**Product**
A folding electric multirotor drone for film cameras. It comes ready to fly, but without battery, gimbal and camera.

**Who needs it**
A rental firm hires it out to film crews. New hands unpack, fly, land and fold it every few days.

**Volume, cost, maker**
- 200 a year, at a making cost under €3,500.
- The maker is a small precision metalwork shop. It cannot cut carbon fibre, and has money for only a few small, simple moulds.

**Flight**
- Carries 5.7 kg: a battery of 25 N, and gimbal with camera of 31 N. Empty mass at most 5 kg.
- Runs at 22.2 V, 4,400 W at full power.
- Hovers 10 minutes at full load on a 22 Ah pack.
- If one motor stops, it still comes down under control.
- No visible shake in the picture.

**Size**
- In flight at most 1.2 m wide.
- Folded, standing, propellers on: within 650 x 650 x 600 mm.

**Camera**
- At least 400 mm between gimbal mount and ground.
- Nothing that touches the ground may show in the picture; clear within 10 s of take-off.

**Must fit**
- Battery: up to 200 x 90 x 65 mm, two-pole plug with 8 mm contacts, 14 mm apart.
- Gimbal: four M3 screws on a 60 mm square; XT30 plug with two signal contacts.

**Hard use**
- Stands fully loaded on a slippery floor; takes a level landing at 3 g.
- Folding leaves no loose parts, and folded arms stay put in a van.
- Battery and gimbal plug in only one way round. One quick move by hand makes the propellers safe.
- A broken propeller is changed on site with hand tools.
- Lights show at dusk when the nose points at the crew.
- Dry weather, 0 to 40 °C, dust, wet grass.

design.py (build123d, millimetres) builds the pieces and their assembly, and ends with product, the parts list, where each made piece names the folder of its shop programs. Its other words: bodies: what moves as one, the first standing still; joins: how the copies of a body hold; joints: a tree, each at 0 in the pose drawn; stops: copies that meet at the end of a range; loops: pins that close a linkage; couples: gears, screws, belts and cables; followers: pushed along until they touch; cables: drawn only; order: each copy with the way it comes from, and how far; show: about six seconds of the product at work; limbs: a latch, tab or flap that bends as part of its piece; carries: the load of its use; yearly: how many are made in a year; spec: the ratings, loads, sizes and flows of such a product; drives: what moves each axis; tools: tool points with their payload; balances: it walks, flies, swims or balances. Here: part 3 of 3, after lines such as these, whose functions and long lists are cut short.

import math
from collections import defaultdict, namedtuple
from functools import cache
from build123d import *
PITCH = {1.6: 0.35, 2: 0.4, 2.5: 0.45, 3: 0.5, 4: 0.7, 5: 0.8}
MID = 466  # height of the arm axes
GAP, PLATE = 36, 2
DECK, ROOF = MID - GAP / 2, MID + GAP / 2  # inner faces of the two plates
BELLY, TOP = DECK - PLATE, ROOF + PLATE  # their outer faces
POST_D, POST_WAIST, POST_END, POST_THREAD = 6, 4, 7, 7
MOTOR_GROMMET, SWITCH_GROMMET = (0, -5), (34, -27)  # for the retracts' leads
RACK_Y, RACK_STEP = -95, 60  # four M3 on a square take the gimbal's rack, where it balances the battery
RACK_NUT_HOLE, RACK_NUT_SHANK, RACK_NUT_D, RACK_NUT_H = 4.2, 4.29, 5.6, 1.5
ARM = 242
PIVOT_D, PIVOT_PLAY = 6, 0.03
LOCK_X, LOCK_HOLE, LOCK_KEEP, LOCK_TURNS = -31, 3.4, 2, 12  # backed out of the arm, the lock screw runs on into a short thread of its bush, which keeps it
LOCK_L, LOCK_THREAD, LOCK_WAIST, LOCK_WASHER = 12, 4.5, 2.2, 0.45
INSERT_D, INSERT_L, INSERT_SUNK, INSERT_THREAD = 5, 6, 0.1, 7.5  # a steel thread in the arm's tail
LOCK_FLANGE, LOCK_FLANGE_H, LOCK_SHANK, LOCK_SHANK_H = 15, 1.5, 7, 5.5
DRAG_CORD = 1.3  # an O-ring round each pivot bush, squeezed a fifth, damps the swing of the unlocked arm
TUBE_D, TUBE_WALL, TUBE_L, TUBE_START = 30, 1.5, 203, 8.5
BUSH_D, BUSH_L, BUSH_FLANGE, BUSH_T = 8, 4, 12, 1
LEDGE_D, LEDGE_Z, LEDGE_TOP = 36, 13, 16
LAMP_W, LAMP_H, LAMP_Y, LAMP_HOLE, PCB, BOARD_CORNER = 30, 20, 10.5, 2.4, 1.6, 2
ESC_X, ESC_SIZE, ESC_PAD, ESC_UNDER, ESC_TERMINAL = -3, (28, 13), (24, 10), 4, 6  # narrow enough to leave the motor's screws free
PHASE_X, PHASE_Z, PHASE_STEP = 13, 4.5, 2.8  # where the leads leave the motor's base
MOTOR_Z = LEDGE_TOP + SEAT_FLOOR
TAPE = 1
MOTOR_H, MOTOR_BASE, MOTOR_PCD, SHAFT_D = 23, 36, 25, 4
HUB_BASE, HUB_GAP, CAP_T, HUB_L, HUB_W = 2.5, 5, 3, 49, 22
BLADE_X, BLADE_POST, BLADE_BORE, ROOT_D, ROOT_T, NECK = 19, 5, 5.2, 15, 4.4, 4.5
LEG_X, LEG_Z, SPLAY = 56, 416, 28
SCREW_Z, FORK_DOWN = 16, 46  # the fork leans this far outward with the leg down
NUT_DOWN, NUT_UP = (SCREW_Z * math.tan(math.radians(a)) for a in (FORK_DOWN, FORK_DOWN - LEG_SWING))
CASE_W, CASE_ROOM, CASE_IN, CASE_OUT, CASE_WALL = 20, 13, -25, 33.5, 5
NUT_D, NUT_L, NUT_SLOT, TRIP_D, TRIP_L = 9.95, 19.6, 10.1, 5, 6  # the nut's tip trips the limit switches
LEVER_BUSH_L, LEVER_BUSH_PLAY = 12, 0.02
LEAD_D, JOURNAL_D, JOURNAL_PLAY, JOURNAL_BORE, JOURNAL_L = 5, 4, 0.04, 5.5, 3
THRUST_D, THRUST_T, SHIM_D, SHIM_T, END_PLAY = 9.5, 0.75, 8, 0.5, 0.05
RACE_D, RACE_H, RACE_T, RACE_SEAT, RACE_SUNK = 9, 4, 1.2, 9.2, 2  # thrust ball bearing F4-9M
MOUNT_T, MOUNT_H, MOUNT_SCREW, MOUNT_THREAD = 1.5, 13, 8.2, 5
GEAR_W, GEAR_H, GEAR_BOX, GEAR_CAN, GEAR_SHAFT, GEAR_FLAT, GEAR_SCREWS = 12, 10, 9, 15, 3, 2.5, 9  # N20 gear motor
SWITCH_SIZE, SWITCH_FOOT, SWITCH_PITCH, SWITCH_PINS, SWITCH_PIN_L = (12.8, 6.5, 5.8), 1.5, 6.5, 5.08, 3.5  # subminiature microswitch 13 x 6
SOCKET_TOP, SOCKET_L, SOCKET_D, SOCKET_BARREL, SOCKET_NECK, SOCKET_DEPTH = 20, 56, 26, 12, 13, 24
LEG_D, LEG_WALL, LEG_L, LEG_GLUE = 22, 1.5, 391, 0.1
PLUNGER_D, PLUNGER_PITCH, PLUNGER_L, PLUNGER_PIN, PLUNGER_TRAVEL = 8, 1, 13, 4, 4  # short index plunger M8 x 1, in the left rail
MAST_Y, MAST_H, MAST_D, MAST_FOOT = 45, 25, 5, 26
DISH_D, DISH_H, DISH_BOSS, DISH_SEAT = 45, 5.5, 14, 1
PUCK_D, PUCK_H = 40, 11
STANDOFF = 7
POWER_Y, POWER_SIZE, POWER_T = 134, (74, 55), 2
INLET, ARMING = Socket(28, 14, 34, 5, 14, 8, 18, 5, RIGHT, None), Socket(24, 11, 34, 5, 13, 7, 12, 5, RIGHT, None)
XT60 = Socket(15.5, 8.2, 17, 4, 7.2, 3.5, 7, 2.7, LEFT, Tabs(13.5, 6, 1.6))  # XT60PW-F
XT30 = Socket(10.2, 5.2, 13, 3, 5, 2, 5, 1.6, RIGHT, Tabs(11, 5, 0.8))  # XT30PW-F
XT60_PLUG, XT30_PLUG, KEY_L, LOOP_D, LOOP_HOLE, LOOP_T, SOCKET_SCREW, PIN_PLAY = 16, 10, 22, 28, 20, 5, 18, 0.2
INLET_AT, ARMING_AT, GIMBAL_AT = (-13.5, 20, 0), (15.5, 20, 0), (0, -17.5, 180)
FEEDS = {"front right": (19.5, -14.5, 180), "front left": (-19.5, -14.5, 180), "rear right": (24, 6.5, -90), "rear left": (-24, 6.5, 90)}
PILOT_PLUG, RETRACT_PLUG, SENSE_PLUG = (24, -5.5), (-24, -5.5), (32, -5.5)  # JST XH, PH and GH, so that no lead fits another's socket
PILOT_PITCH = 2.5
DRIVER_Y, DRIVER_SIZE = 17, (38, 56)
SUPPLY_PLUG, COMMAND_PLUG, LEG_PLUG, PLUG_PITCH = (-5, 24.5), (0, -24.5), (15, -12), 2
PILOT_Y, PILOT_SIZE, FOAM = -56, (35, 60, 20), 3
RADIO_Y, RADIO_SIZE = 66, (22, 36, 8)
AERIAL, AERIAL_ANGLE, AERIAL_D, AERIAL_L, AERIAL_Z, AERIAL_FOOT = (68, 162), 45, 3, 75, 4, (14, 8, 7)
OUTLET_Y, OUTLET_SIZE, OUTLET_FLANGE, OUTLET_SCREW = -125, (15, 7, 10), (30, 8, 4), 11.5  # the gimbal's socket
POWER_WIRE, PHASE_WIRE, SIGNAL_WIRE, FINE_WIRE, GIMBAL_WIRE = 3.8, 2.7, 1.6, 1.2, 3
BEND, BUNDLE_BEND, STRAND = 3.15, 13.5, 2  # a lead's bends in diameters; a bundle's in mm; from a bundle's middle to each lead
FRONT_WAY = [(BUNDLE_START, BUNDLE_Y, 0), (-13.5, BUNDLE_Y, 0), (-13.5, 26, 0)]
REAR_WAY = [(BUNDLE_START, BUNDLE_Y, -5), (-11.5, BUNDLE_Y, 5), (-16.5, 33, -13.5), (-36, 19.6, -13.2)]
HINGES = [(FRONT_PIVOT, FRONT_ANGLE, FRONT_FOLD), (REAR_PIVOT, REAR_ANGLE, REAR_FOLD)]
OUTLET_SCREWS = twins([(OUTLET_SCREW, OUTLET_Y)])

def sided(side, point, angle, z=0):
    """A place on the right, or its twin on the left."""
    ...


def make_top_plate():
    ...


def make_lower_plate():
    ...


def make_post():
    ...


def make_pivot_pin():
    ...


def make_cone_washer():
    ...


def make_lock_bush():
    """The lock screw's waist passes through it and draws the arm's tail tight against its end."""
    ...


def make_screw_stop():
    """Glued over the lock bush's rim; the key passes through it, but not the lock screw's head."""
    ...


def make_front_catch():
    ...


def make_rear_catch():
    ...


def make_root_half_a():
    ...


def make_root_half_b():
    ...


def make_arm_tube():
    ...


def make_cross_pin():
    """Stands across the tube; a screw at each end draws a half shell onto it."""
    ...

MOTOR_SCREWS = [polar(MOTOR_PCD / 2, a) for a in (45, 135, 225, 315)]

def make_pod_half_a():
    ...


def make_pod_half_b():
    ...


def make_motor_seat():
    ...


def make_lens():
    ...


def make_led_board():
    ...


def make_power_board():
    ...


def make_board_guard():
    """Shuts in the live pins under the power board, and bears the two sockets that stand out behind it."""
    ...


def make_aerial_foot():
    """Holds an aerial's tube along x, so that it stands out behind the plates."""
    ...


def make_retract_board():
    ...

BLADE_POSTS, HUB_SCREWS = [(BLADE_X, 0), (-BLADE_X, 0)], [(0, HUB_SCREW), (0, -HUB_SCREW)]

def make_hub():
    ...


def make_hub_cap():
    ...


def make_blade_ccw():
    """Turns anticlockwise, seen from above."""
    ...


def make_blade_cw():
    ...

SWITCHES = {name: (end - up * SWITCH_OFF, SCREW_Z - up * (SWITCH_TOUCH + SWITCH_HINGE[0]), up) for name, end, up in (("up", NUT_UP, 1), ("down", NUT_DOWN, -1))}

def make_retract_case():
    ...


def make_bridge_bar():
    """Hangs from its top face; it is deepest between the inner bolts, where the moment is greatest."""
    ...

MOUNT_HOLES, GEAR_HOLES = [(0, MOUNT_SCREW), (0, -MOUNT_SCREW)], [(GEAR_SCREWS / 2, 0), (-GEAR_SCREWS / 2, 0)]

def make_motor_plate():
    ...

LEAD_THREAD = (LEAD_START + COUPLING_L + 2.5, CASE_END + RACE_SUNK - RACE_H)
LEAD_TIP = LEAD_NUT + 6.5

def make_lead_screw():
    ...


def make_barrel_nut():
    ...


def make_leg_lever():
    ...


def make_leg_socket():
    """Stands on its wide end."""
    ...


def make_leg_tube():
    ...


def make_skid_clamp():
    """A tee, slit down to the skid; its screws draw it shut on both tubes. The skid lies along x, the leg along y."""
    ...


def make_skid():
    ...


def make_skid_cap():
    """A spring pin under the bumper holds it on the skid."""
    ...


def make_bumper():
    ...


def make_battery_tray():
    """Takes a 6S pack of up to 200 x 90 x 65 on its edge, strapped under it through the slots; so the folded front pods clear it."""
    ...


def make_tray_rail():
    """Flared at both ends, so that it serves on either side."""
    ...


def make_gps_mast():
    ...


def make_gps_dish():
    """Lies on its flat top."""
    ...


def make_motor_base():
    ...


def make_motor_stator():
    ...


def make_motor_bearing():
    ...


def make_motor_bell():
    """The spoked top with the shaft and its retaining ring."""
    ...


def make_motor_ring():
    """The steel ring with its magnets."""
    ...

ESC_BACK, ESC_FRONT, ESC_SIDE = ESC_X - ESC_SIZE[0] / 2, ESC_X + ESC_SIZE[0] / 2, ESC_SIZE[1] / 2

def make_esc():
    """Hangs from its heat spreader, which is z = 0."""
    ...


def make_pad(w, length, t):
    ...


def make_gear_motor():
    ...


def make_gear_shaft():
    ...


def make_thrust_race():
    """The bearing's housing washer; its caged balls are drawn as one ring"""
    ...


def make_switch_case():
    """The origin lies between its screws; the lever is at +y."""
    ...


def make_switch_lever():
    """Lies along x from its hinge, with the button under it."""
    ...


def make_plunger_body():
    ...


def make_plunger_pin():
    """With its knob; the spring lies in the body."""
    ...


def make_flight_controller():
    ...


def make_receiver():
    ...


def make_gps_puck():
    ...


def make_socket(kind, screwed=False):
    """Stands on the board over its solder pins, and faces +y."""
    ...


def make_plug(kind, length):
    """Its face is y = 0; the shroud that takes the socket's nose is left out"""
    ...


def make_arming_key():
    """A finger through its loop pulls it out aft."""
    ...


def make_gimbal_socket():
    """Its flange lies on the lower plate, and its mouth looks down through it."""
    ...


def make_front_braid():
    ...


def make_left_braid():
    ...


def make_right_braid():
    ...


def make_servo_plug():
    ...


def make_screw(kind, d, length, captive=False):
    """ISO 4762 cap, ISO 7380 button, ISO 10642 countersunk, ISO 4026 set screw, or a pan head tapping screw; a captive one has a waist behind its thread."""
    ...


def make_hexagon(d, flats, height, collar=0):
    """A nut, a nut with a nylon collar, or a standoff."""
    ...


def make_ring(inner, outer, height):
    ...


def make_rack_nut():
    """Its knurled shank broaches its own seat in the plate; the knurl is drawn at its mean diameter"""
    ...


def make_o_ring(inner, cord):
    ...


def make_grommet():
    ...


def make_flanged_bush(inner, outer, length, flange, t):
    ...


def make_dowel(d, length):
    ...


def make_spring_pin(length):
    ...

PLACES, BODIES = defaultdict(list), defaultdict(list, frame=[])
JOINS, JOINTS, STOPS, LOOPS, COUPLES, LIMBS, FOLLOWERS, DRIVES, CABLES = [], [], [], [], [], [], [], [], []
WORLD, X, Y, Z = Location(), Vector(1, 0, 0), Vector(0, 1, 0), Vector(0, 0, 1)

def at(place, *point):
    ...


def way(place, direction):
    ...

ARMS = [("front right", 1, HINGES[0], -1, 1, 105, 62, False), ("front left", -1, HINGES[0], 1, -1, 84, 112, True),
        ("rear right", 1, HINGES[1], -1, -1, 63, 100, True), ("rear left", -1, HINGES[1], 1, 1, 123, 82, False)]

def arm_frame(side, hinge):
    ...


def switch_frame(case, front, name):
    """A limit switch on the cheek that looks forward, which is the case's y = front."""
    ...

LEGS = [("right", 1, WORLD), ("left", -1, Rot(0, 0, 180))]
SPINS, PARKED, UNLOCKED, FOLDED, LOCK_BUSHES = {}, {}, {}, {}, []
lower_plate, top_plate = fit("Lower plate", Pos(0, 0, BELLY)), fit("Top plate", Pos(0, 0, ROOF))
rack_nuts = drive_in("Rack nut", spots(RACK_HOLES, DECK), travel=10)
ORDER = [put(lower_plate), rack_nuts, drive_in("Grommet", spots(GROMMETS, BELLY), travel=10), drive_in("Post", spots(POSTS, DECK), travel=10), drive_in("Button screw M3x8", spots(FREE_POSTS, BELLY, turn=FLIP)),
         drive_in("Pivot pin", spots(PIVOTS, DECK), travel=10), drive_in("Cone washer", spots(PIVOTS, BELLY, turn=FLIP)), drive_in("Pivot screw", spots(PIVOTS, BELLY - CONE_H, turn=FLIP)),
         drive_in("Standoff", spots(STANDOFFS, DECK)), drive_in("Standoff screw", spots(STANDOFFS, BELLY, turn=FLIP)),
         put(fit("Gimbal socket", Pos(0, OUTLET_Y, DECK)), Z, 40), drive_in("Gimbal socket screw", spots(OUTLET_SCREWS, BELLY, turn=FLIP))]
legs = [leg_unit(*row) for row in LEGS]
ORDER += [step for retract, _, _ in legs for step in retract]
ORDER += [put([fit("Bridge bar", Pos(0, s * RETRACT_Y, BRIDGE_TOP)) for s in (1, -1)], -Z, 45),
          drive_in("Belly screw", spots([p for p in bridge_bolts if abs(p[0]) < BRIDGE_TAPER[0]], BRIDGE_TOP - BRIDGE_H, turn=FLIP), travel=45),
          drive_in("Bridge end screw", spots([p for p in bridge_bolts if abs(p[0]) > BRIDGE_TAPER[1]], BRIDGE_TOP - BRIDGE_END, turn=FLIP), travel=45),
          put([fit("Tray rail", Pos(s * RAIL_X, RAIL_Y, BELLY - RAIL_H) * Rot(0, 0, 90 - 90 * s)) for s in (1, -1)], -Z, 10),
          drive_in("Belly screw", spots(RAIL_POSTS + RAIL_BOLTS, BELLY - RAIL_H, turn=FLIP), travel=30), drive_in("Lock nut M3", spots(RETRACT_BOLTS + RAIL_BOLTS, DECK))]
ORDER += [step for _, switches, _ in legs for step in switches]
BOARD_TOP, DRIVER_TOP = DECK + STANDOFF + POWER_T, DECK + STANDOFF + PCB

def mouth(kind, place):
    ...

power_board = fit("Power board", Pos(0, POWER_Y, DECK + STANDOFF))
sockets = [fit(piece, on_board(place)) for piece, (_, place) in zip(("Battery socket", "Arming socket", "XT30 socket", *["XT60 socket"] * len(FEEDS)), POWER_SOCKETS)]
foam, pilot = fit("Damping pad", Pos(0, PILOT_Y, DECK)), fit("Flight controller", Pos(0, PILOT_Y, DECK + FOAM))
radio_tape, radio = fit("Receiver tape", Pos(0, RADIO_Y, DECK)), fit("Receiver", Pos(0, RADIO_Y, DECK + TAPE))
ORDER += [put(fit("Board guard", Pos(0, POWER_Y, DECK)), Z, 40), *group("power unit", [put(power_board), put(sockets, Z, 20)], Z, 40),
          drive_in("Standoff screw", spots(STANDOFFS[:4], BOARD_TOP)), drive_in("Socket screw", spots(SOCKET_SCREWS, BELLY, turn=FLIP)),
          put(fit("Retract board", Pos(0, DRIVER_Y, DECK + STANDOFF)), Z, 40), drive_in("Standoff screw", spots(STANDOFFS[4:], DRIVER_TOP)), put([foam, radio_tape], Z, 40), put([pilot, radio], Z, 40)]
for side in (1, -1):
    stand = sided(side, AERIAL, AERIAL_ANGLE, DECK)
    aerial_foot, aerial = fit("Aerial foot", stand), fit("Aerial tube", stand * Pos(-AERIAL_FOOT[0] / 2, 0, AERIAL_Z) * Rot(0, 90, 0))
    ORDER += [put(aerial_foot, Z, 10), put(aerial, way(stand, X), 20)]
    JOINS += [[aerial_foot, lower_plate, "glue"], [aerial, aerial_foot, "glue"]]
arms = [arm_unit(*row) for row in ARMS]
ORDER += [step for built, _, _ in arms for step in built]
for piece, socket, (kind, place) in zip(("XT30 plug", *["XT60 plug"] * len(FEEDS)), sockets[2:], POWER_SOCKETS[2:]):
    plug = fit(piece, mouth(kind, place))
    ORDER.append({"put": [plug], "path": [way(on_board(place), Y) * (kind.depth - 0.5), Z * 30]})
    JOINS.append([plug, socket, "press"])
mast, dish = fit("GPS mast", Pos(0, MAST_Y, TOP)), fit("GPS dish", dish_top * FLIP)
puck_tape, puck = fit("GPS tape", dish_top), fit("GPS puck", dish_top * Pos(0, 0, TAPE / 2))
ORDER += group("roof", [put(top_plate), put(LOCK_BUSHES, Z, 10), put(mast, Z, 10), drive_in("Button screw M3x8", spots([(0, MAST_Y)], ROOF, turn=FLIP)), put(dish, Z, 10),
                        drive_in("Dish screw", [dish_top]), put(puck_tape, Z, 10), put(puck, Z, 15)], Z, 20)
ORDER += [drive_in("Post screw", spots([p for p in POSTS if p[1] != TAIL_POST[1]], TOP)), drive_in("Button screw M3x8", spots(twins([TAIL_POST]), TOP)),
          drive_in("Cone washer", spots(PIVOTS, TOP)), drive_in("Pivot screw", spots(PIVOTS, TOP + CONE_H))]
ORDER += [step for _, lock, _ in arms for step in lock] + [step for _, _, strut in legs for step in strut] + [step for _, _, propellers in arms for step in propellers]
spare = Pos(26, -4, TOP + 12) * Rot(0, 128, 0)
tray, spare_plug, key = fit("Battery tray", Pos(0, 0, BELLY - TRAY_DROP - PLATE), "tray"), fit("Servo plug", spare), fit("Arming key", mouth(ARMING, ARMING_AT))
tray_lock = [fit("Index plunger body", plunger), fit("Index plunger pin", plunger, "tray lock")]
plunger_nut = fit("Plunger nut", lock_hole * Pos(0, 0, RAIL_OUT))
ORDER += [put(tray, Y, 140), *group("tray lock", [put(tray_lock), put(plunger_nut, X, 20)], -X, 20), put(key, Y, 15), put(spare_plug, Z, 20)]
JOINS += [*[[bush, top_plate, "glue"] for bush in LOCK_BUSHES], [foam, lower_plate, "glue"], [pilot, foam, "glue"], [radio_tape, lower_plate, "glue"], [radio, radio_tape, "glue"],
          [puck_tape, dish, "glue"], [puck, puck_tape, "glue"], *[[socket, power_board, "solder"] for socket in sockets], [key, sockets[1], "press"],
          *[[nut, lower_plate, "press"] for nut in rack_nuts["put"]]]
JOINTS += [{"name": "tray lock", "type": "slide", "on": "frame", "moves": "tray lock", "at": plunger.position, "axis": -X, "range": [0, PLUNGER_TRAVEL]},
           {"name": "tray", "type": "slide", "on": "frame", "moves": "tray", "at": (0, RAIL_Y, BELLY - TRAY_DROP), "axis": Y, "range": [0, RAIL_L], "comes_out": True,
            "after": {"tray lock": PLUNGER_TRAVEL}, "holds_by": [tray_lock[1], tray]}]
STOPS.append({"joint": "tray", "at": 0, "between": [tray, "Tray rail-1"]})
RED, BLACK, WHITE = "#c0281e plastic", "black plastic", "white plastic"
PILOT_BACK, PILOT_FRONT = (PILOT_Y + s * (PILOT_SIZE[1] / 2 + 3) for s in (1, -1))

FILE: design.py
HIGH = MID + 6  # of the leads that cross the boards
# Corners of the bundles between the plates, on the right. From its tie a front one lies in an S of 145 mm, of which the folded arm takes 133; a rear one has 90 mm and needs 80.
FRONT_SLACK = [(59.5, -148, MID), (7, -148, MID), (7, -120, MID), (52, -120, MID), (23.5, -85, MID)]
FRONT_RUN = [(23.5, -60, MID), (35, -35, MID), (35, 5, MID), (19.5, 45, MID - 2), (19.5, 58, MID - 2)]
REAR_SLACK = [(92, 75.5, DECK + 5), (72, 82, DECK + 5), (72, 112, DECK + 11)]


def rounded(radius, *runs):
    """Points and headings of a way through runs of (body, place, corners), bent round each corner."""
    corners = [(body, at(place, *p)) for body, place, points in runs for p in points]
    legs = [b[1] - a[1] for a, b in zip(corners, corners[1:])]
    through = [(*corners[0], legs[0].normalized())]
    for (body, corner), a, b in zip(corners[1:], legs, legs[1:]):
        back = radius * math.tan(math.radians(a.get_angle(b)) / 2)
        for point, heading in ((corner - a.normalized() * back, a), (corner + b.normalized() * back, b)):
            if (point - through[-1][1]).length > 0.5:
                through.append((body, point, heading.normalized()))
    if (corners[-1][1] - through[-1][1]).length < 0.5:
        through.pop()
    return through + [(*corners[-1], legs[-1].normalized())]


def lead(d, finish, *runs):
    CABLES.append({"d": d, "finish": finish, "through": rounded(BEND * d, *runs)})


def bundled(d, finish, spine, across, up, head, tail):
    """A lead that keeps its place beside a bundle's spine, between a run of its own at each end."""
    strand = [(body, point + (Z.cross(heading) * across + heading.cross(Z.cross(heading)) * up) / Z.cross(heading).length, heading) for body, point, heading in spine]
    (arm, start, entry), (_, end, heading) = strand[0], strand[-1]
    before = rounded(BEND * d, head, (arm, WORLD, [tuple(start - entry * 2 * d), tuple(start)]))
    after = rounded(BEND * d, ("frame", WORLD, [tuple(end), tuple(end + heading * 2 * d), *tail]))
    CABLES.append({"d": d, "finish": finish, "through": before[:-1] + strand + after[1:]})


def arm_harness(title, side, hinge, window, port, *_):
    """Phase, supply, signal and lamp leads of one arm."""
    arm, root, front = title + " arm", arm_frame(side, hinge), hinge is HINGES[0]
    pod, board = root * Pos(ARM, 0, 0), LEDGE_TOP - TAPE - ESC_UNDER
    terminal, low, loop = board - 1.7, board - ESC_TERMINAL + 1.5, PHASE_X + BEND * PHASE_WIRE
    for s in (1, -1):
        for y in (-PHASE_STEP, 0, PHASE_STEP):
            lead(PHASE_WIRE, BLACK, (arm, pod, [(ESC_FRONT, y, s * low), (loop, y, s * low), (loop, y, s * (MOTOR_Z + PHASE_Z)), (PHASE_X, y, s * (MOTOR_Z + PHASE_Z))]))

    def world(points):
        return [(side * x, y, z) for x, y, z in points]

    def spine(corners):
        return rounded(BUNDLE_BEND, (arm, root, [(x, port * y, z) for x, y, z in (FRONT_WAY if front else REAR_WAY)]), ("frame", WORLD, world(corners)))

    plug = mouth(XT60, FEEDS[title]) * Pos(0, XT60_PLUG, XT60.h / 2)
    for finish, s in ((RED, 1), (BLACK, -1)):
        y, turn = port * s * 2.2, ESC_BACK - terminal
        lead(PHASE_WIRE, finish, (arm, pod, [(ESC_BACK, y, -terminal), (turn, y, -terminal), (turn, y, terminal), (ESC_BACK, y, terminal)]))
        y, pin = port * s * (ESC_SIDE - 0.8), at(plug, s * XT60.plus * XT60.pitch / 2, 0, 0)
        head = (arm, root, [(x, y, ESC_TERMINAL / 2 - board) for x in (ARM + ESC_BACK, ARM - 90 + 30 * s)])
        up = s if front else -side * s * XT60.plus
        tail = [tuple(pin + way(plug, Y) * 8) if front else (side * REAR_SLACK[-1][0], pin.Y, pin.Z + 2 * (up + 1)), tuple(pin)]
        bundled(POWER_WIRE, finish, spine(FRONT_SLACK + FRONT_RUN if front else REAR_SLACK), 0, up * STRAND, head, tail)

        y, x = -window * (ESC_SIDE + 3.2), 7 + 3 * s
        head = (arm, pod, [(ESC_X, -window * ESC_SIDE, s * terminal), (ESC_X - 6, y, s * terminal), (-24, y, s * 4), (-90, y, s * 4)])
        if front:
            way_in, lane = spine([*FRONT_SLACK[:3], (22, *FRONT_SLACK[2][1:])]), FRONT_SLACK[2][1] + s * STRAND
            tail = [(30, lane, HIGH + 1), (42 - s, lane, HIGH + 1), (42 - s, -104 - s, HIGH + 1), (20, -104 - s, HIGH + 1), (x, -104 - s, MID + 2), (x, PILOT_FRONT, MID + 2)]
        else:
            way_in = spine(REAR_SLACK)
            high = HIGH + 3 + s
            tail = [(REAR_SLACK[-1][0] + s * STRAND, 128, high), (52, 122, high), (30, 95, high), (26, 0, high), (x, -11, MID - 2 + s), (x, PILOT_BACK, MID - 2 + s)]
        bundled(SIGNAL_WIRE, WHITE, way_in, (side if front else -side) * s * STRAND, 0, head, world(tail))

        pole = -window * s  # the LED board lies the other way up in a left pod, and its plus pin with it
        x, y, z, edge, high = ESC_X - pole, window * (ESC_SIDE - 0.6), pole * 0.62, -LAMP_W / 2 - 4.5, window * (LAMP_Y + 2)
        lead(FINE_WIRE, finish, (arm, pod, [(x, y, board - 3), (x, y, z), (edge, y, z), (edge, high + window * 1.2, z), (0.5 - LAMP_W / 2, high + window * 1.2, z)]))

def leg_harness(_, side, turn):
    """The motor's and both switches' leads of one retract, to their plug on the retract board"""
    case, terminal = turn * Pos(LEG_X, 0, LEG_Z), LEG_X + CASE_IN - MOUNT_T - GEAR_BOX - GEAR_CAN - 2
    under, over, beside = DECK + 5, DRIVER_TOP + 11, DRIVER_SIZE[0] / 2 + 4.2

    def to_pin(k):
        y = DRIVER_Y + LEG_PLUG[1] + (k - 2.5) * PLUG_PITCH
        return [(side * beside, y, under), (side * beside, y, over), (side * LEG_PLUG[0], y, over), (side * LEG_PLUG[0], y, DRIVER_TOP)]

    for k, (finish, s) in enumerate(((RED, -1), (BLACK, 1))):
        z, riser = LEG_Z + SCREW_Z + 4 * s, (side * 0.9, MOTOR_GROMMET[1] + 0.9 * s)
        lead(FINE_WIRE, finish, ("frame", WORLD, [(side * terminal, -0.6, z), (*riser, z), (*riser, under), (side * 9, DRIVER_Y + LEG_PLUG[1] - 5 + 2 * k, under), *to_pin(k)]))
    for k, (name, pin) in enumerate(((name, pin) for name in SWITCHES for pin in (-SWITCH_PINS, 0)), 2):
        place, x, y = switch_frame(case, -side, name), SWITCH_GROMMET[0] + (k - 3.5) * FINE_WIRE, SWITCH_GROMMET[1]
        tip, bend = (at(place, pin, -SWITCH_FOOT - SWITCH_PIN_L - out, 0) for out in (0, 4.5))
        low = min(bend.Z, BELLY - 6)
        across = [(side * x, y, low)] if name == "up" else [(bend.X, y, low), (side * x, y, low)]
        lead(FINE_WIRE, BLACK, ("frame", WORLD, [tuple(tip), tuple(bend), *across, (side * x, y, under), (side * x, to_pin(k)[0][1], under), *to_pin(k)]))


for row in ARMS:
    arm_harness(*row)
for row in LEGS:
    leg_harness(*row)
for finish, s in ((RED, -1), (BLACK, 1)):
    x, y = PILOT_PLUG[0] + s * PILOT_PITCH / 2, POWER_Y + PILOT_PLUG[1]
    lead(FINE_WIRE, finish, ("frame", WORLD, [(x, y, BOARD_TOP), (x, y, HIGH - 1), (x - 16, 60, HIGH - 1), (s, -6, HIGH - 1), (s, -16, MID - 1), (s, PILOT_BACK, MID - 1)]))
    x, end = RETRACT_PLUG[0] + s * PLUG_PITCH / 2, (SUPPLY_PLUG[0] + s * PLUG_PITCH / 2, DRIVER_Y + SUPPLY_PLUG[1])
    lead(FINE_WIRE, finish, ("frame", WORLD, [(x, y, BOARD_TOP), (x, y, HIGH - 1), (*end, HIGH - 1), (*end, DRIVER_TOP)]))
sense, command = (SENSE_PLUG[0], POWER_Y + SENSE_PLUG[1]), (COMMAND_PLUG[0], DRIVER_Y + COMMAND_PLUG[1])
lead(SIGNAL_WIRE, WHITE, ("frame", WORLD, [(*sense, BOARD_TOP), (*sense, HIGH - 1), (14, 60, HIGH - 1), (7, -6, HIGH - 1), (7, -16, MID + 2), (7, PILOT_BACK, MID + 2)]))
lead(SIGNAL_WIRE, WHITE, ("frame", WORLD, [(*command, DRIVER_TOP), (*command, MID + 2), (0, PILOT_BACK, MID + 2)]))
for finish, k in ((WHITE, -1), (RED, 0), (BLACK, 1)):
    radio_top, x = (1.3 * k - 9, RADIO_Y - RADIO_SIZE[1] / 2 + 5), 1.3 * k - 11
    lead(FINE_WIRE, finish, ("frame", WORLD, [(*radio_top, DECK + TAPE + RADIO_SIZE[2]), (*radio_top, HIGH - 3), (x, 0, HIGH - 1), (x, -14, MID + 2), (x, PILOT_BACK, MID + 2)]))
for side in (1, -1):
    stand, z = sided(side, AERIAL, AERIAL_ANGLE, DECK), DECK + AERIAL_Z
    lead(FINE_WIRE, BLACK, ("frame", WORLD, [(side * 6, RADIO_Y + RADIO_SIZE[1] / 2, z), (side * 6, 98, z), (side * 46, 102, z), (side * 46, 140, z)]),
         ("frame", stand, [(-14, 0, AERIAL_Z), (AERIAL_L - AERIAL_FOOT[0], 0, AERIAL_Z)]))
outlet, feed = DECK - PLATE + OUTLET_SIZE[2], at(mouth(XT30, GIMBAL_AT), 0, XT30_PLUG, XT30.h / 2)
lead(GIMBAL_WIRE, BLACK, ("frame", WORLD, [tuple(feed), (0, feed.Y - 8, feed.Z), (0, 62, ROOF - 6), (0, OUTLET_Y, ROOF - 6), (0, OUTLET_Y, outlet)]))
lead(SIGNAL_WIRE, WHITE, ("frame", WORLD, [(0, PILOT_FRONT, DECK + 9), (0, PILOT_FRONT - 10, DECK + 9), (0, OUTLET_Y + 12, DECK + 6), (0, OUTLET_Y + OUTLET_SIZE[1] / 2, DECK + 6)]))
PUCK_LEAD = TOP + MAST_H + DISH_H + 2.5
lead(2, BLACK, ("frame", WORLD, [(3, MAST_Y + PUCK_D / 2 - 0.3, PUCK_LEAD), (3, MAST_Y + 33, PUCK_LEAD), (3, MAST_Y + 33, TOP + 14), (13, MAST_Y + 26, TOP + 4), (13, MAST_Y + 26, MID + 10), (15, 0, MID + 10), (12, -15, MID + 2), (12, PILOT_BACK, MID + 2)]))
for finish, k in ((WHITE, -1), (RED, 0), (BLACK, 1)):
    lead(FINE_WIRE, finish, ("frame", WORLD, [(-4 + 1.3 * k, PILOT_BACK, MID + 2), (-6 + 1.3 * k, -4, MID + 4), (-7 + 1.3 * k, -4 - k, TOP + 11), (7, -4 - k, TOP + 22 - 1.4 * k)]), ("frame", spare, [(1.3 * k, 0, -5), (1.3 * k, 0, 0)]))


def copies(piece, shape):
    return [place * shape for place in PLACES[piece]]


if __name__ == "__main__":
    assembly = Compound(children=[
        *copies("Lower plate", make_lower_plate()),  # Lower plate
        *copies("Top plate", make_top_plate()),  # Top plate
        *copies("Post", make_post()),  # Post
        *copies("Pivot pin", make_pivot_pin()),  # Pivot pin
        *copies("Cone washer", make_cone_washer()),  # Cone washer
        *copies("Lock bush", make_lock_bush()),  # Lock bush
        *copies("Screw stop", make_screw_stop()),  # Screw stop
        *copies("Front catch", make_front_catch()),  # Front catch
        *copies("Rear catch", make_rear_catch()),  # Rear catch
        *copies("Root half A", make_root_half_a()),  # Root half A
        *copies("Root half B", make_root_half_b()),  # Root half B
        *copies("Arm tube", make_arm_tube()),  # Arm tube
        *copies("Cross pin", make_cross_pin()),  # Cross pin
        *copies("Pod half A", make_pod_half_a()),  # Pod half A
        *copies("Pod half B", make_pod_half_b()),  # Pod half B
        *copies("Motor seat", make_motor_seat()),  # Motor seat
        *copies("Lens", make_lens()),  # Lens
        *copies("LED board", make_led_board()),  # LED board
        *copies("Power board", make_power_board()),  # Power board
        *copies("Retract board", make_retract_board()),  # Retract board
        *copies("Board guard", make_board_guard()),  # Board guard
        *copies("Aerial foot", make_aerial_foot()),  # Aerial foot
        *copies("Hub", make_hub()),  # Hub
        *copies("Hub cap", make_hub_cap()),  # Hub cap
        *copies("Blade CCW", make_blade_ccw()),  # Blade CCW
        *copies("Blade CW", make_blade_cw()),  # Blade CW
        *copies("Retract case", make_retract_case()),  # Retract case
        *copies("Bridge bar", make_bridge_bar()),  # Bridge bar
        *copies("Motor plate", make_motor_plate()),  # Motor plate
        *copies("Lead screw", make_lead_screw()),  # Lead screw
        *copies("Barrel nut", make_barrel_nut()),  # Barrel nut
        *copies("Leg lever", make_leg_lever()),  # Leg lever
        *copies("Leg socket", make_leg_socket()),  # Leg socket
        *copies("Leg tube", make_leg_tube()),  # Leg tube
        *copies("Skid clamp", make_skid_clamp()),  # Skid clamp
        *copies("Skid", make_skid()),  # Skid
        *copies("Skid cap", make_skid_cap()),  # Skid cap
        *copies("Bumper", make_bumper()),  # Bumper
        *copies("Battery tray", make_battery_tray()),  # Battery tray
        *copies("Tray rail", make_tray_rail()),  # Tray rail
        *copies("GPS mast", make_gps_mast()),  # GPS mast
        *copies("GPS dish", make_gps_dish()),  # GPS dish
        *copies("Motor base", make_motor_base()),  # Motor base
        *copies("Motor stator", make_motor_stator()),  # Motor stator
        *copies("Motor bearing", make_motor_bearing()),  # Motor bearing
        *copies("Motor bell", make_motor_bell()),  # Motor bell
        *copies("Motor magnet ring", make_motor_ring()),  # Motor magnet ring
        *copies("Speed controller", make_esc()),  # Speed controller
        *copies("Thermal tape", make_pad(*ESC_PAD, TAPE)),  # Thermal tape
        *copies("Gear motor", make_gear_motor()),  # Gear motor
        *copies("Gear motor shaft", make_gear_shaft()),  # Gear motor shaft
        *copies("Thrust bearing race", make_thrust_race()),  # Thrust bearing race
        *copies("Thrust bearing washer", make_ring(JOURNAL_D, RACE_D - 0.2, RACE_T)),  # Thrust bearing washer
        *copies("Limit switch", make_switch_case()),  # Limit switch
        *copies("Limit switch lever", make_switch_lever()),  # Limit switch lever
        *copies("Index plunger body", make_plunger_body()),  # Index plunger body
        *copies("Index plunger pin", make_plunger_pin()),  # Index plunger pin
        *copies("Flight controller", make_flight_controller()),  # Flight controller
        *copies("Damping pad", make_pad(30, 54, FOAM)),  # Damping pad
        *copies("Receiver", make_receiver()),  # Receiver
        *copies("Receiver tape", make_pad(20, 30, TAPE)),  # Receiver tape
        *copies("Aerial tube", make_ring(AERIAL_D - 1, AERIAL_D, AERIAL_L)),  # Aerial tube
        *copies("GPS puck", make_gps_puck()),  # GPS puck
        *copies("GPS tape", make_pad(24, 24, TAPE / 2)),  # GPS tape
        *copies("Battery socket", make_socket(INLET, screwed=True)),  # Battery socket
        *copies("Arming socket", make_socket(ARMING, screwed=True)),  # Arming socket
        *copies("Arming key", make_arming_key()),  # Arming key
        *copies("XT60 socket", make_socket(XT60)),  # XT60 socket
        *copies("XT60 plug", make_plug(XT60, XT60_PLUG)),  # XT60 plug
        *copies("XT30 socket", make_socket(XT30)),  # XT30 socket
        *copies("XT30 plug", make_plug(XT30, XT30_PLUG)),  # XT30 plug
        *copies("Gimbal socket", make_gimbal_socket()),  # Gimbal socket
        *copies("Servo plug", make_servo_plug()),  # Servo plug
        *copies("Front sleeve", make_front_braid()),  # Front sleeve
        *copies("Rear sleeve right", make_right_braid()),  # Rear sleeve right
        *copies("Rear sleeve left", make_left_braid()),  # Rear sleeve left
        *copies("Pivot bush", make_flanged_bush(PIVOT_D, BUSH_D, BUSH_L, BUSH_FLANGE, BUSH_T)),  # Pivot bush
        *copies("Lead screw bush", make_flanged_bush(JOURNAL_D + JOURNAL_PLAY, JOURNAL_BORE, JOURNAL_L, THRUST_D, THRUST_T)),  # Lead screw bush
        *copies("Lever bush", make_ring(PIVOT_D + LEVER_BUSH_PLAY, BUSH_D, LEVER_BUSH_L)),  # Lever bush
        *copies("Short spring pin", make_spring_pin(16)),  # Short spring pin
        *copies("Long spring pin", make_spring_pin(SOCKET_D)),  # Long spring pin
        *copies("Standoff", make_hexagon(3, 5.5, STANDOFF)),  # Standoff
        *copies("Friction ring", make_o_ring(BUSH_FLANGE, DRAG_CORD)),  # Friction ring
        *copies("Grommet", make_grommet()),  # Grommet
        *copies("Leg pivot pin", make_dowel(PIVOT_D, CASE_W)),  # Leg pivot pin
        *copies("Blade spring washer", make_ring(5.3, 10, HUB_GAP - ROOT_T)),  # Blade spring washer
        *copies("Thrust shim", make_ring(JOURNAL_D + JOURNAL_PLAY, SHIM_D, SHIM_T)),  # Thrust shim
        *copies("Lock washer", make_ring(3.2, 5.5, LOCK_WASHER)),  # Lock washer
        *copies("Thread insert", make_ring(3, INSERT_D, INSERT_L)),  # Thread insert
        *copies("Rack nut", make_rack_nut()),  # Rack nut
        *copies("Plunger nut", make_hexagon(PLUNGER_D, 13, 4)),  # Plunger nut
        *copies("Lock nut M4", make_hexagon(4, 7, 3.2, 1.8)),  # Lock nut M4
        *copies("Lock nut M3", make_hexagon(3, 5.5, 2.4, 1.6)),  # Lock nut M3
        *copies("Lock nut M2.5", make_hexagon(2.5, 5, 2, 0.75)),  # Lock nut M2.5
        *copies("Lamp screw", make_screw("pan", 2.2, 6.5)),  # Lamp screw
        *copies("Post screw", make_screw("cap", 3, 8)),  # Post screw
        *copies("Button screw M3x8", make_screw("button", 3, 8)),  # Button screw M3x8
        *copies("Pivot screw", make_screw("button", 3, 10)),  # Pivot screw
        *copies("Standoff screw", make_screw("button", 3, 5)),  # Standoff screw
        *copies("Socket screw", make_screw("button", 3, 16)),  # Socket screw
        *copies("Gimbal socket screw", make_screw("button", 3, 6)),  # Gimbal socket screw
        *copies("Catch screw", make_screw("button", 3, 10)),  # Catch screw
        *copies("Belly screw", make_screw("cap", 3, 25)),  # Belly screw
        *copies("Bridge end screw", make_screw("cap", 3, 16)),  # Bridge end screw
        *copies("Front lock screw", make_screw("cap", 3, LOCK_L, captive=True)),  # Front lock screw
        *copies("Rear lock screw", make_screw("button", 3, LOCK_L, captive=True)),  # Rear lock screw
        *copies("Dish screw", make_screw("sunk", 3, 10)),  # Dish screw
        *copies("Root screw", make_screw("cap", 3, 16)),  # Root screw
        *copies("Clamp screw", make_screw("button", 2.5, 6)),  # Clamp screw
        *copies("Tab screw", make_screw("button", 2.5, 10)),  # Tab screw
        *copies("Safety bolt", make_screw("cap", 3, 35)),  # Safety bolt
        *copies("Motor screw", make_screw("sunk", 3, 6)),  # Motor screw
        *copies("Seat screw", make_screw("sunk", 3, 8)),  # Seat screw
        *copies("Blade screw", make_screw("sunk", 3, 8)),  # Blade screw
        *copies("Hub screw", make_screw("sunk", 3, 14)),  # Hub screw
        *copies("Gear motor screw", make_screw("cap", 1.6, 3)),  # Gear motor screw
        *copies("Switch screw", make_screw("cap", 1.6, 8)),  # Switch screw
        *copies("Motor plate screw", make_screw("cap", 2, 5)),  # Motor plate screw
        *copies("Set screw", make_screw("set", 2.5, 3)),  # Set screw
        *copies("Leg bolt", make_screw("cap", 3, 30)),  # Leg bolt
        *copies("Skid screw", make_screw("button", 2.5, 10)),  # Skid screw
    ])

# The carbon tubes are stock sizes, which their supplier cuts to length and cross-drills. A clear coat, and epoxy on ends and holes, keep the fibres off the aluminium.
CARBON, CARBON_TUBE = "carbon fibre epoxy", "roll-wrapped carbon fibre tube, matt 3K twill over lengthwise plies, 100 GPa, 500 MPa, ground to h9"
ALU, STRONG_ALU, STAINLESS, BUSH_PLASTIC = "aluminium 6061-T6", "aluminium 7075-T6", "stainless steel 303", "filled pa6 with solid lubricant"
CARBON_LOOK, BRIGHT, DARK, SCARLET, STEEL = "#33352f plastic", "aluminium", "black anodised", "#a3241f anodised", "blackened steel"
MOTOR, GEAR_MOTOR = "brushless outrunner motor 4211, 390 KV, 550 W, 17 A steady, 25 A peak, shaft 4", "micro metal gear motor N20, high power, 6 V, 100:1, 310 rpm"
SWITCH, PLUNGER = "microswitch with hinge lever, 12.8 x 6.5 x 5.8, 3 A, solder pins", "short index plunger M8x1, pin 4, travel 4, no rest position"
THRUST_BEARING, SLEEVING = "thrust ball bearing F4-9M, 4 x 9 x 4, greased", "expandable braided sleeving 8 mm, 30 long, with its cable tie"


def made(folder, material, finish, **more):
    return {"folder": folder, "material": material, "finish": finish, **more}


def unit(name, material, finish, grams, **more):
    return {"bought": name, "material": material, "finish": finish, "grams": grams, **more}


def thread(male, d, start, end, centre=(0, 0), pitch=None):
    return {"male": male, "d": d, "pitch": pitch or PITCH[d], "from": [*centre, start], "to": [*centre, end]}


def spin(turns):
    return {name: hand * 360 * turns + PARKED[name] for name, hand in SPINS.items()}


def named(values, word):
    return {name: value for name, value in values.items() if word in name}


def retract(part):
    return {f"{side} lead screw": part * 360 * (NUT_DOWN - NUT_UP) / PITCH[5] for side in ("left", "right")}


product = {
    "name": "Coaxial X8 folding camera drone",
    "yearly": 200,
    "pieces": {
        "Lower plate": made("lower_plate", ALU, DARK),
        "Top plate": made("top_plate", ALU, DARK),
        "Post": made("post", ALU, BRIGHT),
        "Pivot pin": made("pivot_pin", STAINLESS, "stainless steel"),
        "Cone washer": made("cone_washer", ALU, BRIGHT),
        "Lock bush": made("lock_bush", ALU, BRIGHT, threads=[thread(False, 3, -LOCK_FLANGE_H, LOCK_KEEP - LOCK_FLANGE_H)]),
        "Screw stop": made("screw_stop", ALU, BRIGHT),
        "Front catch": made("front_catch", "acetal (POM)", BLACK),
        "Rear catch": made("rear_catch", "acetal (POM)", BLACK),
        "Root half A": made("root_half_a", ALU, DARK),
        "Root half B": made("root_half_b", ALU, DARK),
        "Arm tube": unit(f"{CARBON_TUBE}, {TUBE_D} x {TUBE_WALL}, {TUBE_L} long, cross-drilled", CARBON, CARBON_LOOK, 42),
        "Cross pin": made("cross_pin", ALU, BRIGHT),
        "Pod half A": made("pod_half_a", ALU, DARK),
        "Pod half B": made("pod_half_b", ALU, DARK),
        "Motor seat": made("motor_seat", ALU, BRIGHT),
        "Lens": made("lens", "PC", "clear"),
        "LED board": made("led_board", "FR4", "white plastic"),
        "Power board": made("power_board", "FR4", "green plastic"),
        "Retract board": made("retract_board", "FR4", "green plastic"),
        "Board guard": made("board_guard", "PA12", BLACK),
        "Aerial foot": made("aerial_foot", "PA12", BLACK),
        "Hub": made("hub", ALU, DARK),
        "Hub cap": made("hub_cap", ALU, BRIGHT),
        "Blade CCW": made("blade_ccw", "PA6-GF30", "#8c9290 plastic"),
        "Blade CW": made("blade_cw", "PA6-GF30", "#8c9290 plastic"),
        "Retract case": made("retract_case", ALU, DARK),
        "Bridge bar": made("bridge_bar", STRONG_ALU, DARK),
        "Motor plate": made("motor_plate", ALU, DARK),
        "Lead screw": made("lead_screw", STAINLESS, "stainless steel", threads=[thread(True, 5, LEAD_THREAD[0], LEAD_THREAD[1]), thread(True, 4, CASE_OUT, LEAD_TIP)]),
        "Barrel nut": made("barrel_nut", "brass C360", "brass", threads=[{"male": False, "d": 5, "pitch": PITCH[5], "from": [-NUT_D / 2, 0, NUT_L / 2], "to": [NUT_D / 2, 0, NUT_L / 2]}]),
        "Leg lever": made("leg_lever", STRONG_ALU, SCARLET),
        "Leg socket": made("leg_socket", ALU, SCARLET),
        "Leg tube": unit(f"{CARBON_TUBE}, {LEG_D} x {LEG_WALL}, {LEG_L} long, cross-drilled", CARBON, CARBON_LOOK, 58),
        "Skid clamp": made("skid_clamp", ALU, DARK),
        "Skid": made("skid", ALU, BRIGHT),
        "Skid cap": made("skid_cap", "acetal (POM)", BLACK),
        "Bumper": made("bumper", "rubber EPDM", "#d2492a plastic"),
        "Battery tray": made("battery_tray", ALU, DARK),
        "Tray rail": made("tray_rail", ALU, DARK),
        "GPS mast": made("gps_mast", ALU, BRIGHT),
        "GPS dish": made("gps_dish", ALU, DARK),
        "Motor base": unit(MOTOR, "aluminium 7075", DARK, 16, threads=[thread(False, 3, 0, 4, p) for p in MOTOR_SCREWS]),
        "Motor stator": unit(MOTOR, "copper on silicon steel", "copper", 72),
        "Motor bearing": unit(MOTOR, "bearing steel", "steel", 1),
        "Motor bell": unit(MOTOR, "aluminium and steel", BRIGHT, 10, threads=[thread(False, 3, MOTOR_H, MOTOR_H - 3.6, p) for p in HUB_SCREWS]),
        "Motor magnet ring": unit(MOTOR, "steel and neodymium magnets", DARK, 37),
        "Speed controller": unit("brushless speed controller 6S, 30 V, 35 A steady, 45 A peak, 28 x 13, with current limit, speed report and heat spreader", "circuit board", "#1d3a2a plastic", 12),
        "Thermal tape": unit("thermal adhesive pad 24 x 10 x 1", "filled acrylic", "grey plastic", 0.5),
        "Gear motor": unit(GEAR_MOTOR, "steel", "zinc steel", 8.5, threads=[thread(False, 1.6, 0, -1.5, p) for p in GEAR_HOLES]),
        "Gear motor shaft": unit(GEAR_MOTOR, "steel", "steel", 1.5),
        "Thrust bearing race": unit(THRUST_BEARING, "bearing steel", "steel", 0.7),
        "Thrust bearing washer": unit(THRUST_BEARING, "bearing steel", "steel", 0.45),
        "Limit switch": unit(SWITCH, "PBT and brass", BLACK, 0.5),
        "Limit switch lever": unit(SWITCH, "stainless steel 301", "stainless steel", 0.1),
        "Index plunger body": unit(PLUNGER, "zinc steel", "zinc steel", 6, threads=[thread(True, PLUNGER_D, -1, -PLUNGER_L, pitch=PLUNGER_PITCH)]),
        "Index plunger pin": unit(PLUNGER, "steel pin, blackened, with a pa6 knob", "black", 6),
        "Flight controller": unit("flight controller with gyros, accelerometers and barometer, 4.5 to 8.5 V, 3 W", "cased circuit board", "#b8401e paint", 54),
        "Damping pad": unit("adhesive damping foam 30 x 54 x 3", "foam", "black rubber", 1),
        "Receiver": unit("serial radio receiver 2.4 GHz with two coaxial aerials, 6 V, 0.3 W", "cased circuit board", BLACK, 10),
        "Receiver tape": unit("double-sided foam tape 20 x 30 x 1", "foam", "black rubber", 0.3),
        "Aerial tube": unit("aerial tube 3 x 2, 75 long", "PVC", BLACK, 0.4),
        "GPS puck": unit("GPS and compass module, 5 V, 0.3 W", "cased circuit board", BLACK, 15),
        "GPS tape": unit("double-sided foam tape 24 x 24 x 0.5", "foam", "black rubber", 0.2),
        "Battery socket": unit("right-angle board socket, keyed, 8 mm contacts, 200 A peak", "PA6 and brass", BLACK, 28, threads=[thread(False, 3, 0, POST_THREAD, (0, SOCKET_SCREW))]),
        "Arming socket": unit("right-angle board socket, keyed, 7 mm contacts, 200 A peak", "PA6 and brass", BLACK, 18, threads=[thread(False, 3, 0, POST_THREAD, (0, SOCKET_SCREW))]),
        "Arming key": unit("anti-spark arming plug with pull loop, 7 mm contacts, bridged by a fuse link 200 A 32 V", "PA6 and brass", BLACK, 17),
        "XT60 socket": unit("right-angle board socket XT60, 30 A steady, 60 A peak", "PA6 and brass", BLACK, 4),
        "XT60 plug": unit("cable plug XT60, 30 A steady, 60 A peak", "PA6 and brass", BLACK, 3.5),
        "XT30 socket": unit("right-angle board socket XT30, 15 A", "PA6 and brass", BLACK, 1.3),
        "XT30 plug": unit("cable plug XT30, 15 A", "PA6 and brass", BLACK, 1),
        "Gimbal socket": unit("panel socket XT30 with two signal contacts, 15 A", "PA6 and brass", BLACK, 3, threads=[thread(False, 3, 0, OUTLET_FLANGE[2], (x, 0)) for x, _ in OUTLET_SCREWS]),
        "Servo plug": unit("servo plug, 3 pins at 2.54 mm", "PA6", BLACK, 0.5),
        "Front sleeve": unit(SLEEVING, "PET", "#3c3f3c plastic", 0.3, flexible=True),
        "Rear sleeve right": unit(SLEEVING, "PET", "#3c3f3c plastic", 0.3, flexible=True),
        "Rear sleeve left": unit(SLEEVING, "PET", "#3c3f3c plastic", 0.3, flexible=True),
        "Blade spring washer": unit("curved spring washer 5.3 x 10 x 0.2, free height 1, 54 N/mm", "stainless spring steel 301", "stainless steel", 0.09, flexible=True),  # drawn at its fitted height
        "Pivot bush": unit("flanged plain bush 6 x 8 x 4, flange 12, plastic", BUSH_PLASTIC, "dark grey plastic", 0.22),
        "Lead screw bush": unit("flanged plain bush 4 x 5.5 x 3, flange 9.5, plastic", BUSH_PLASTIC, "dark grey plastic", 0.1),
        "Lever bush": unit("wrapped composite bush 6 x 8 x 12", "mild steel strip with sintered bronze and PTFE lining", "tin-plated steel", 2),
        "Short spring pin": unit("slotted spring pin ISO 8752 3 x 16, heavy duty, 6.32 kN", "spring steel", "steel", 0.53, flexible=True),
        "Long spring pin": unit("slotted spring pin ISO 8752 3 x 26, heavy duty, 6.32 kN", "spring steel", "steel", 0.87, flexible=True),
        "Standoff": unit("hexagon standoff M3 x 7, female-female, 5.5 across flats, brass", "brass", "brass", 1.2, threads=[thread(False, 3, 0, STANDOFF)]),
        "Friction ring": unit("O-ring 12 x 1.3, NBR 70", "rubber NBR", "black rubber", 0.07),
        "Grommet": unit("rubber grommet, bore 5, for a hole of 8 in a plate of 2", "rubber EPDM", "black rubber", 0.3),
        "Lock washer": unit("serrated safety washer for M3, 3.2 x 5.5 x 0.45", "spring steel", STEEL, 0.05),  # drawn pressed flat
        "Thread insert": unit("threaded insert M3 in M5, 6 long, with locking patch", "case-hardened steel", "zinc steel", 0.5, threads=[thread(True, INSERT_D, 0, INSERT_L), thread(False, 3, 0, INSERT_L)]),
        "Rack nut": unit("knurled broaching nut M3 for laminate and aluminium, for a hole of 4.2", "steel", "zinc steel", 0.3, threads=[thread(False, 3, -RACK_NUT_H, RACK_NUT_H)]),
        "Front lock screw": unit("captive socket cap screw M3 x 12, thread 4.5 long, class 12.9", "alloy steel", STEEL, 0.8, threads=[thread(True, 3, LOCK_THREAD - LOCK_L, -LOCK_L)]),
        "Rear lock screw": unit("captive button head screw M3 x 12, thread 4.5 long, A4-80", "stainless steel 316", "stainless steel", 0.6, threads=[thread(True, 3, LOCK_THREAD - LOCK_L, -LOCK_L)]),
        "Thrust shim": unit("shim ring DIN 988 4 x 8 x 0.5", "stainless spring steel 301", "stainless steel", 0.15),
        "Leg pivot pin": {"bought": "ISO2338 6x20"},
        "Lock nut M4": {"bought": "ISO10511 M4", "finish": STEEL},
        "Plunger nut": {"bought": "ISO4035 M8x1"},
        "Lock nut M3": {"bought": "ISO10511 M3", "finish": STEEL},
        "Lock nut M2.5": {"bought": "ISO10511 M2.5", "finish": STEEL},
        "Lamp screw": {"bought": "TAPPING 2.2x6.5"},
        "Post screw": {"bought": "ISO4762 M3x8, thread lock", "finish": STEEL},
        "Button screw M3x8": {"bought": "ISO7380 M3x8, thread lock", "finish": STEEL},
        "Pivot screw": {"bought": "ISO7380 M3x10", "finish": STEEL},
        "Standoff screw": {"bought": "ISO7380 M3x5", "finish": STEEL},
        "Socket screw": {"bought": "ISO7380 M3x16", "finish": STEEL},
        "Gimbal socket screw": {"bought": "ISO7380 M3x6, thread lock", "finish": STEEL},
        "Catch screw": {"bought": "ISO7380 M3x10", "finish": STEEL},
        "Belly screw": {"bought": "ISO4762 M3x25", "finish": STEEL},
        "Bridge end screw": {"bought": "ISO4762 M3x16", "finish": STEEL},
        "Dish screw": {"bought": "ISO10642 M3x10", "finish": STEEL},
        "Root screw": {"bought": "ISO4762 M3x16", "finish": STEEL},
        "Clamp screw": {"bought": "ISO7380 M2.5x6", "finish": STEEL},
        "Tab screw": {"bought": "ISO7380 M2.5x10", "finish": STEEL},
        "Safety bolt": {"bought": "ISO4762 M3x35", "finish": STEEL},
        "Motor screw": {"bought": "ISO10642 M3x6", "finish": STEEL},
        "Seat screw": {"bought": "ISO10642 M3x8", "finish": STEEL},
        "Blade screw": {"bought": "ISO10642 M3x8", "finish": "stainless steel"},
        "Hub screw": {"bought": "ISO10642 M3x14", "finish": "stainless steel"},
        "Gear motor screw": {"bought": "ISO4762 M1.6x3", "finish": STEEL},

        "Switch screw": {"bought": "ISO4762 M1.6x8", "finish": STEEL},
        "Motor plate screw": {"bought": "ISO4762 M2x5", "finish": STEEL},
        "Set screw": {"bought": "ISO4026 M2.5x3", "finish": STEEL},
        "Leg bolt": {"bought": "ISO4762 M3x30", "finish": STEEL},
        "Skid screw": {"bought": "ISO7380 M2.5x10", "finish": "stainless steel"},
    },
    "bodies": BODIES,
    "joins": JOINS,
    "joints": JOINTS,
    "stops": STOPS,
    "loops": LOOPS,
    "couples": COUPLES,
    "limbs": LIMBS,
    "followers": FOLLOWERS,
    "drives": DRIVES,
    "tools": [{"on": lower_plate, "at": [0, 0, BELLY], "payload_kg": 5.7}],  # battery, gimbal and camera
    "balances": True,
    # 22.2 V rail, 200 A peak: 6S pack (not fitted) > battery socket > power board > arming key, which is the main fuse and cuts everything > four XT60 sockets, one for each arm.
    #   Both big sockets stand on the board in the tail, with their loops opposed, and the arms' pairs are twisted: about 3 uT reach the compass in a hover.
    #   A divider on the power board tells the flight controller the pack's voltage by a white lead on a JST GH plug, so that it lands before the cells run flat.
    #   Each arm, 20 A in a hover and 50 A peak: a red and a black 12 AWG wire from its plug through the tube to the lower speed controller, and two 16 AWG links on to the upper one.
    #   Each rotor motor, 12 A in a hover, 17 A steady and 25 A peak: its own 35 A speed controller in the pod; three phase leads through the seat's duct;
    #   a white lead (throttle out and rotor speed back, and return) from the flight controller. Position is sensed from back EMF; there are no brakes or encoders.
    #   Each LED board, 25 mA: two fine wires from the upper speed controller's terminals.
    #   Gimbal and camera (not fitted): 10 A fuse > XT30 socket > twin lead > the gimbal socket in the belly, which also has a white lead from the flight controller.
    # 6 V flight rail, 0.5 A of 3 A: 2 A fuse > step-down converter on the power board > JST XH plug > flight controller, and nothing else.
    #   GPS and compass, receiver and the spare servo plug: one lead each to the flight controller's sockets, which also feed them. The receiver's two aerials stand out behind the plates, square to each other.
    # 6 V retract rail, 3 A: a 2 A fuse of its own on the power board > JST PH plug > two fine wires > step-down converter on the retract board; a fault here leaves the flight rail as it is.
    #   Each retract motor, 0.4 A as it lifts: one bridge of the retract board, by two fine wires. The legs start half a second apart; the command comes by a white lead.
    #   Each limit switch: two fine wires to an input of the retract board, which brakes the motor 0.5 mm before the nut meets the slot's end, and cuts it off at 1 A if the leg is blocked.
    # Each signal lead is drawn as one round cable, whatever its cores, and the small plugs at its ends are left out
    "cables": CABLES,
    "order": ORDER,
    "show": [{"move": spin(2), "light": True, "seconds": 0.7, "steady": True}, {"move": spin(6) | retract(1), "seconds": 1.4, "steady": True}, {"move": spin(10) | retract(0), "seconds": 1.4, "steady": True},
             {"move": named(PARKED, "blade") | UNLOCKED, "seconds": 0.7}, {"move": named(FOLDED, "front"), "seconds": 1}, {"move": named(FOLDED, "rear"), "seconds": 1}],
    "carries": [{"on": [tray], "newtons": 25}],  # a 22 Ah pack
    "spec": {"grams": 4292, "volts": 22.2, "watts": 4400, "loads": [{"on": lower_plate, "newtons": 31, "way": [0, 0, -1], "at": [0, RACK_Y, BELLY]}]},  # gimbal and camera
}
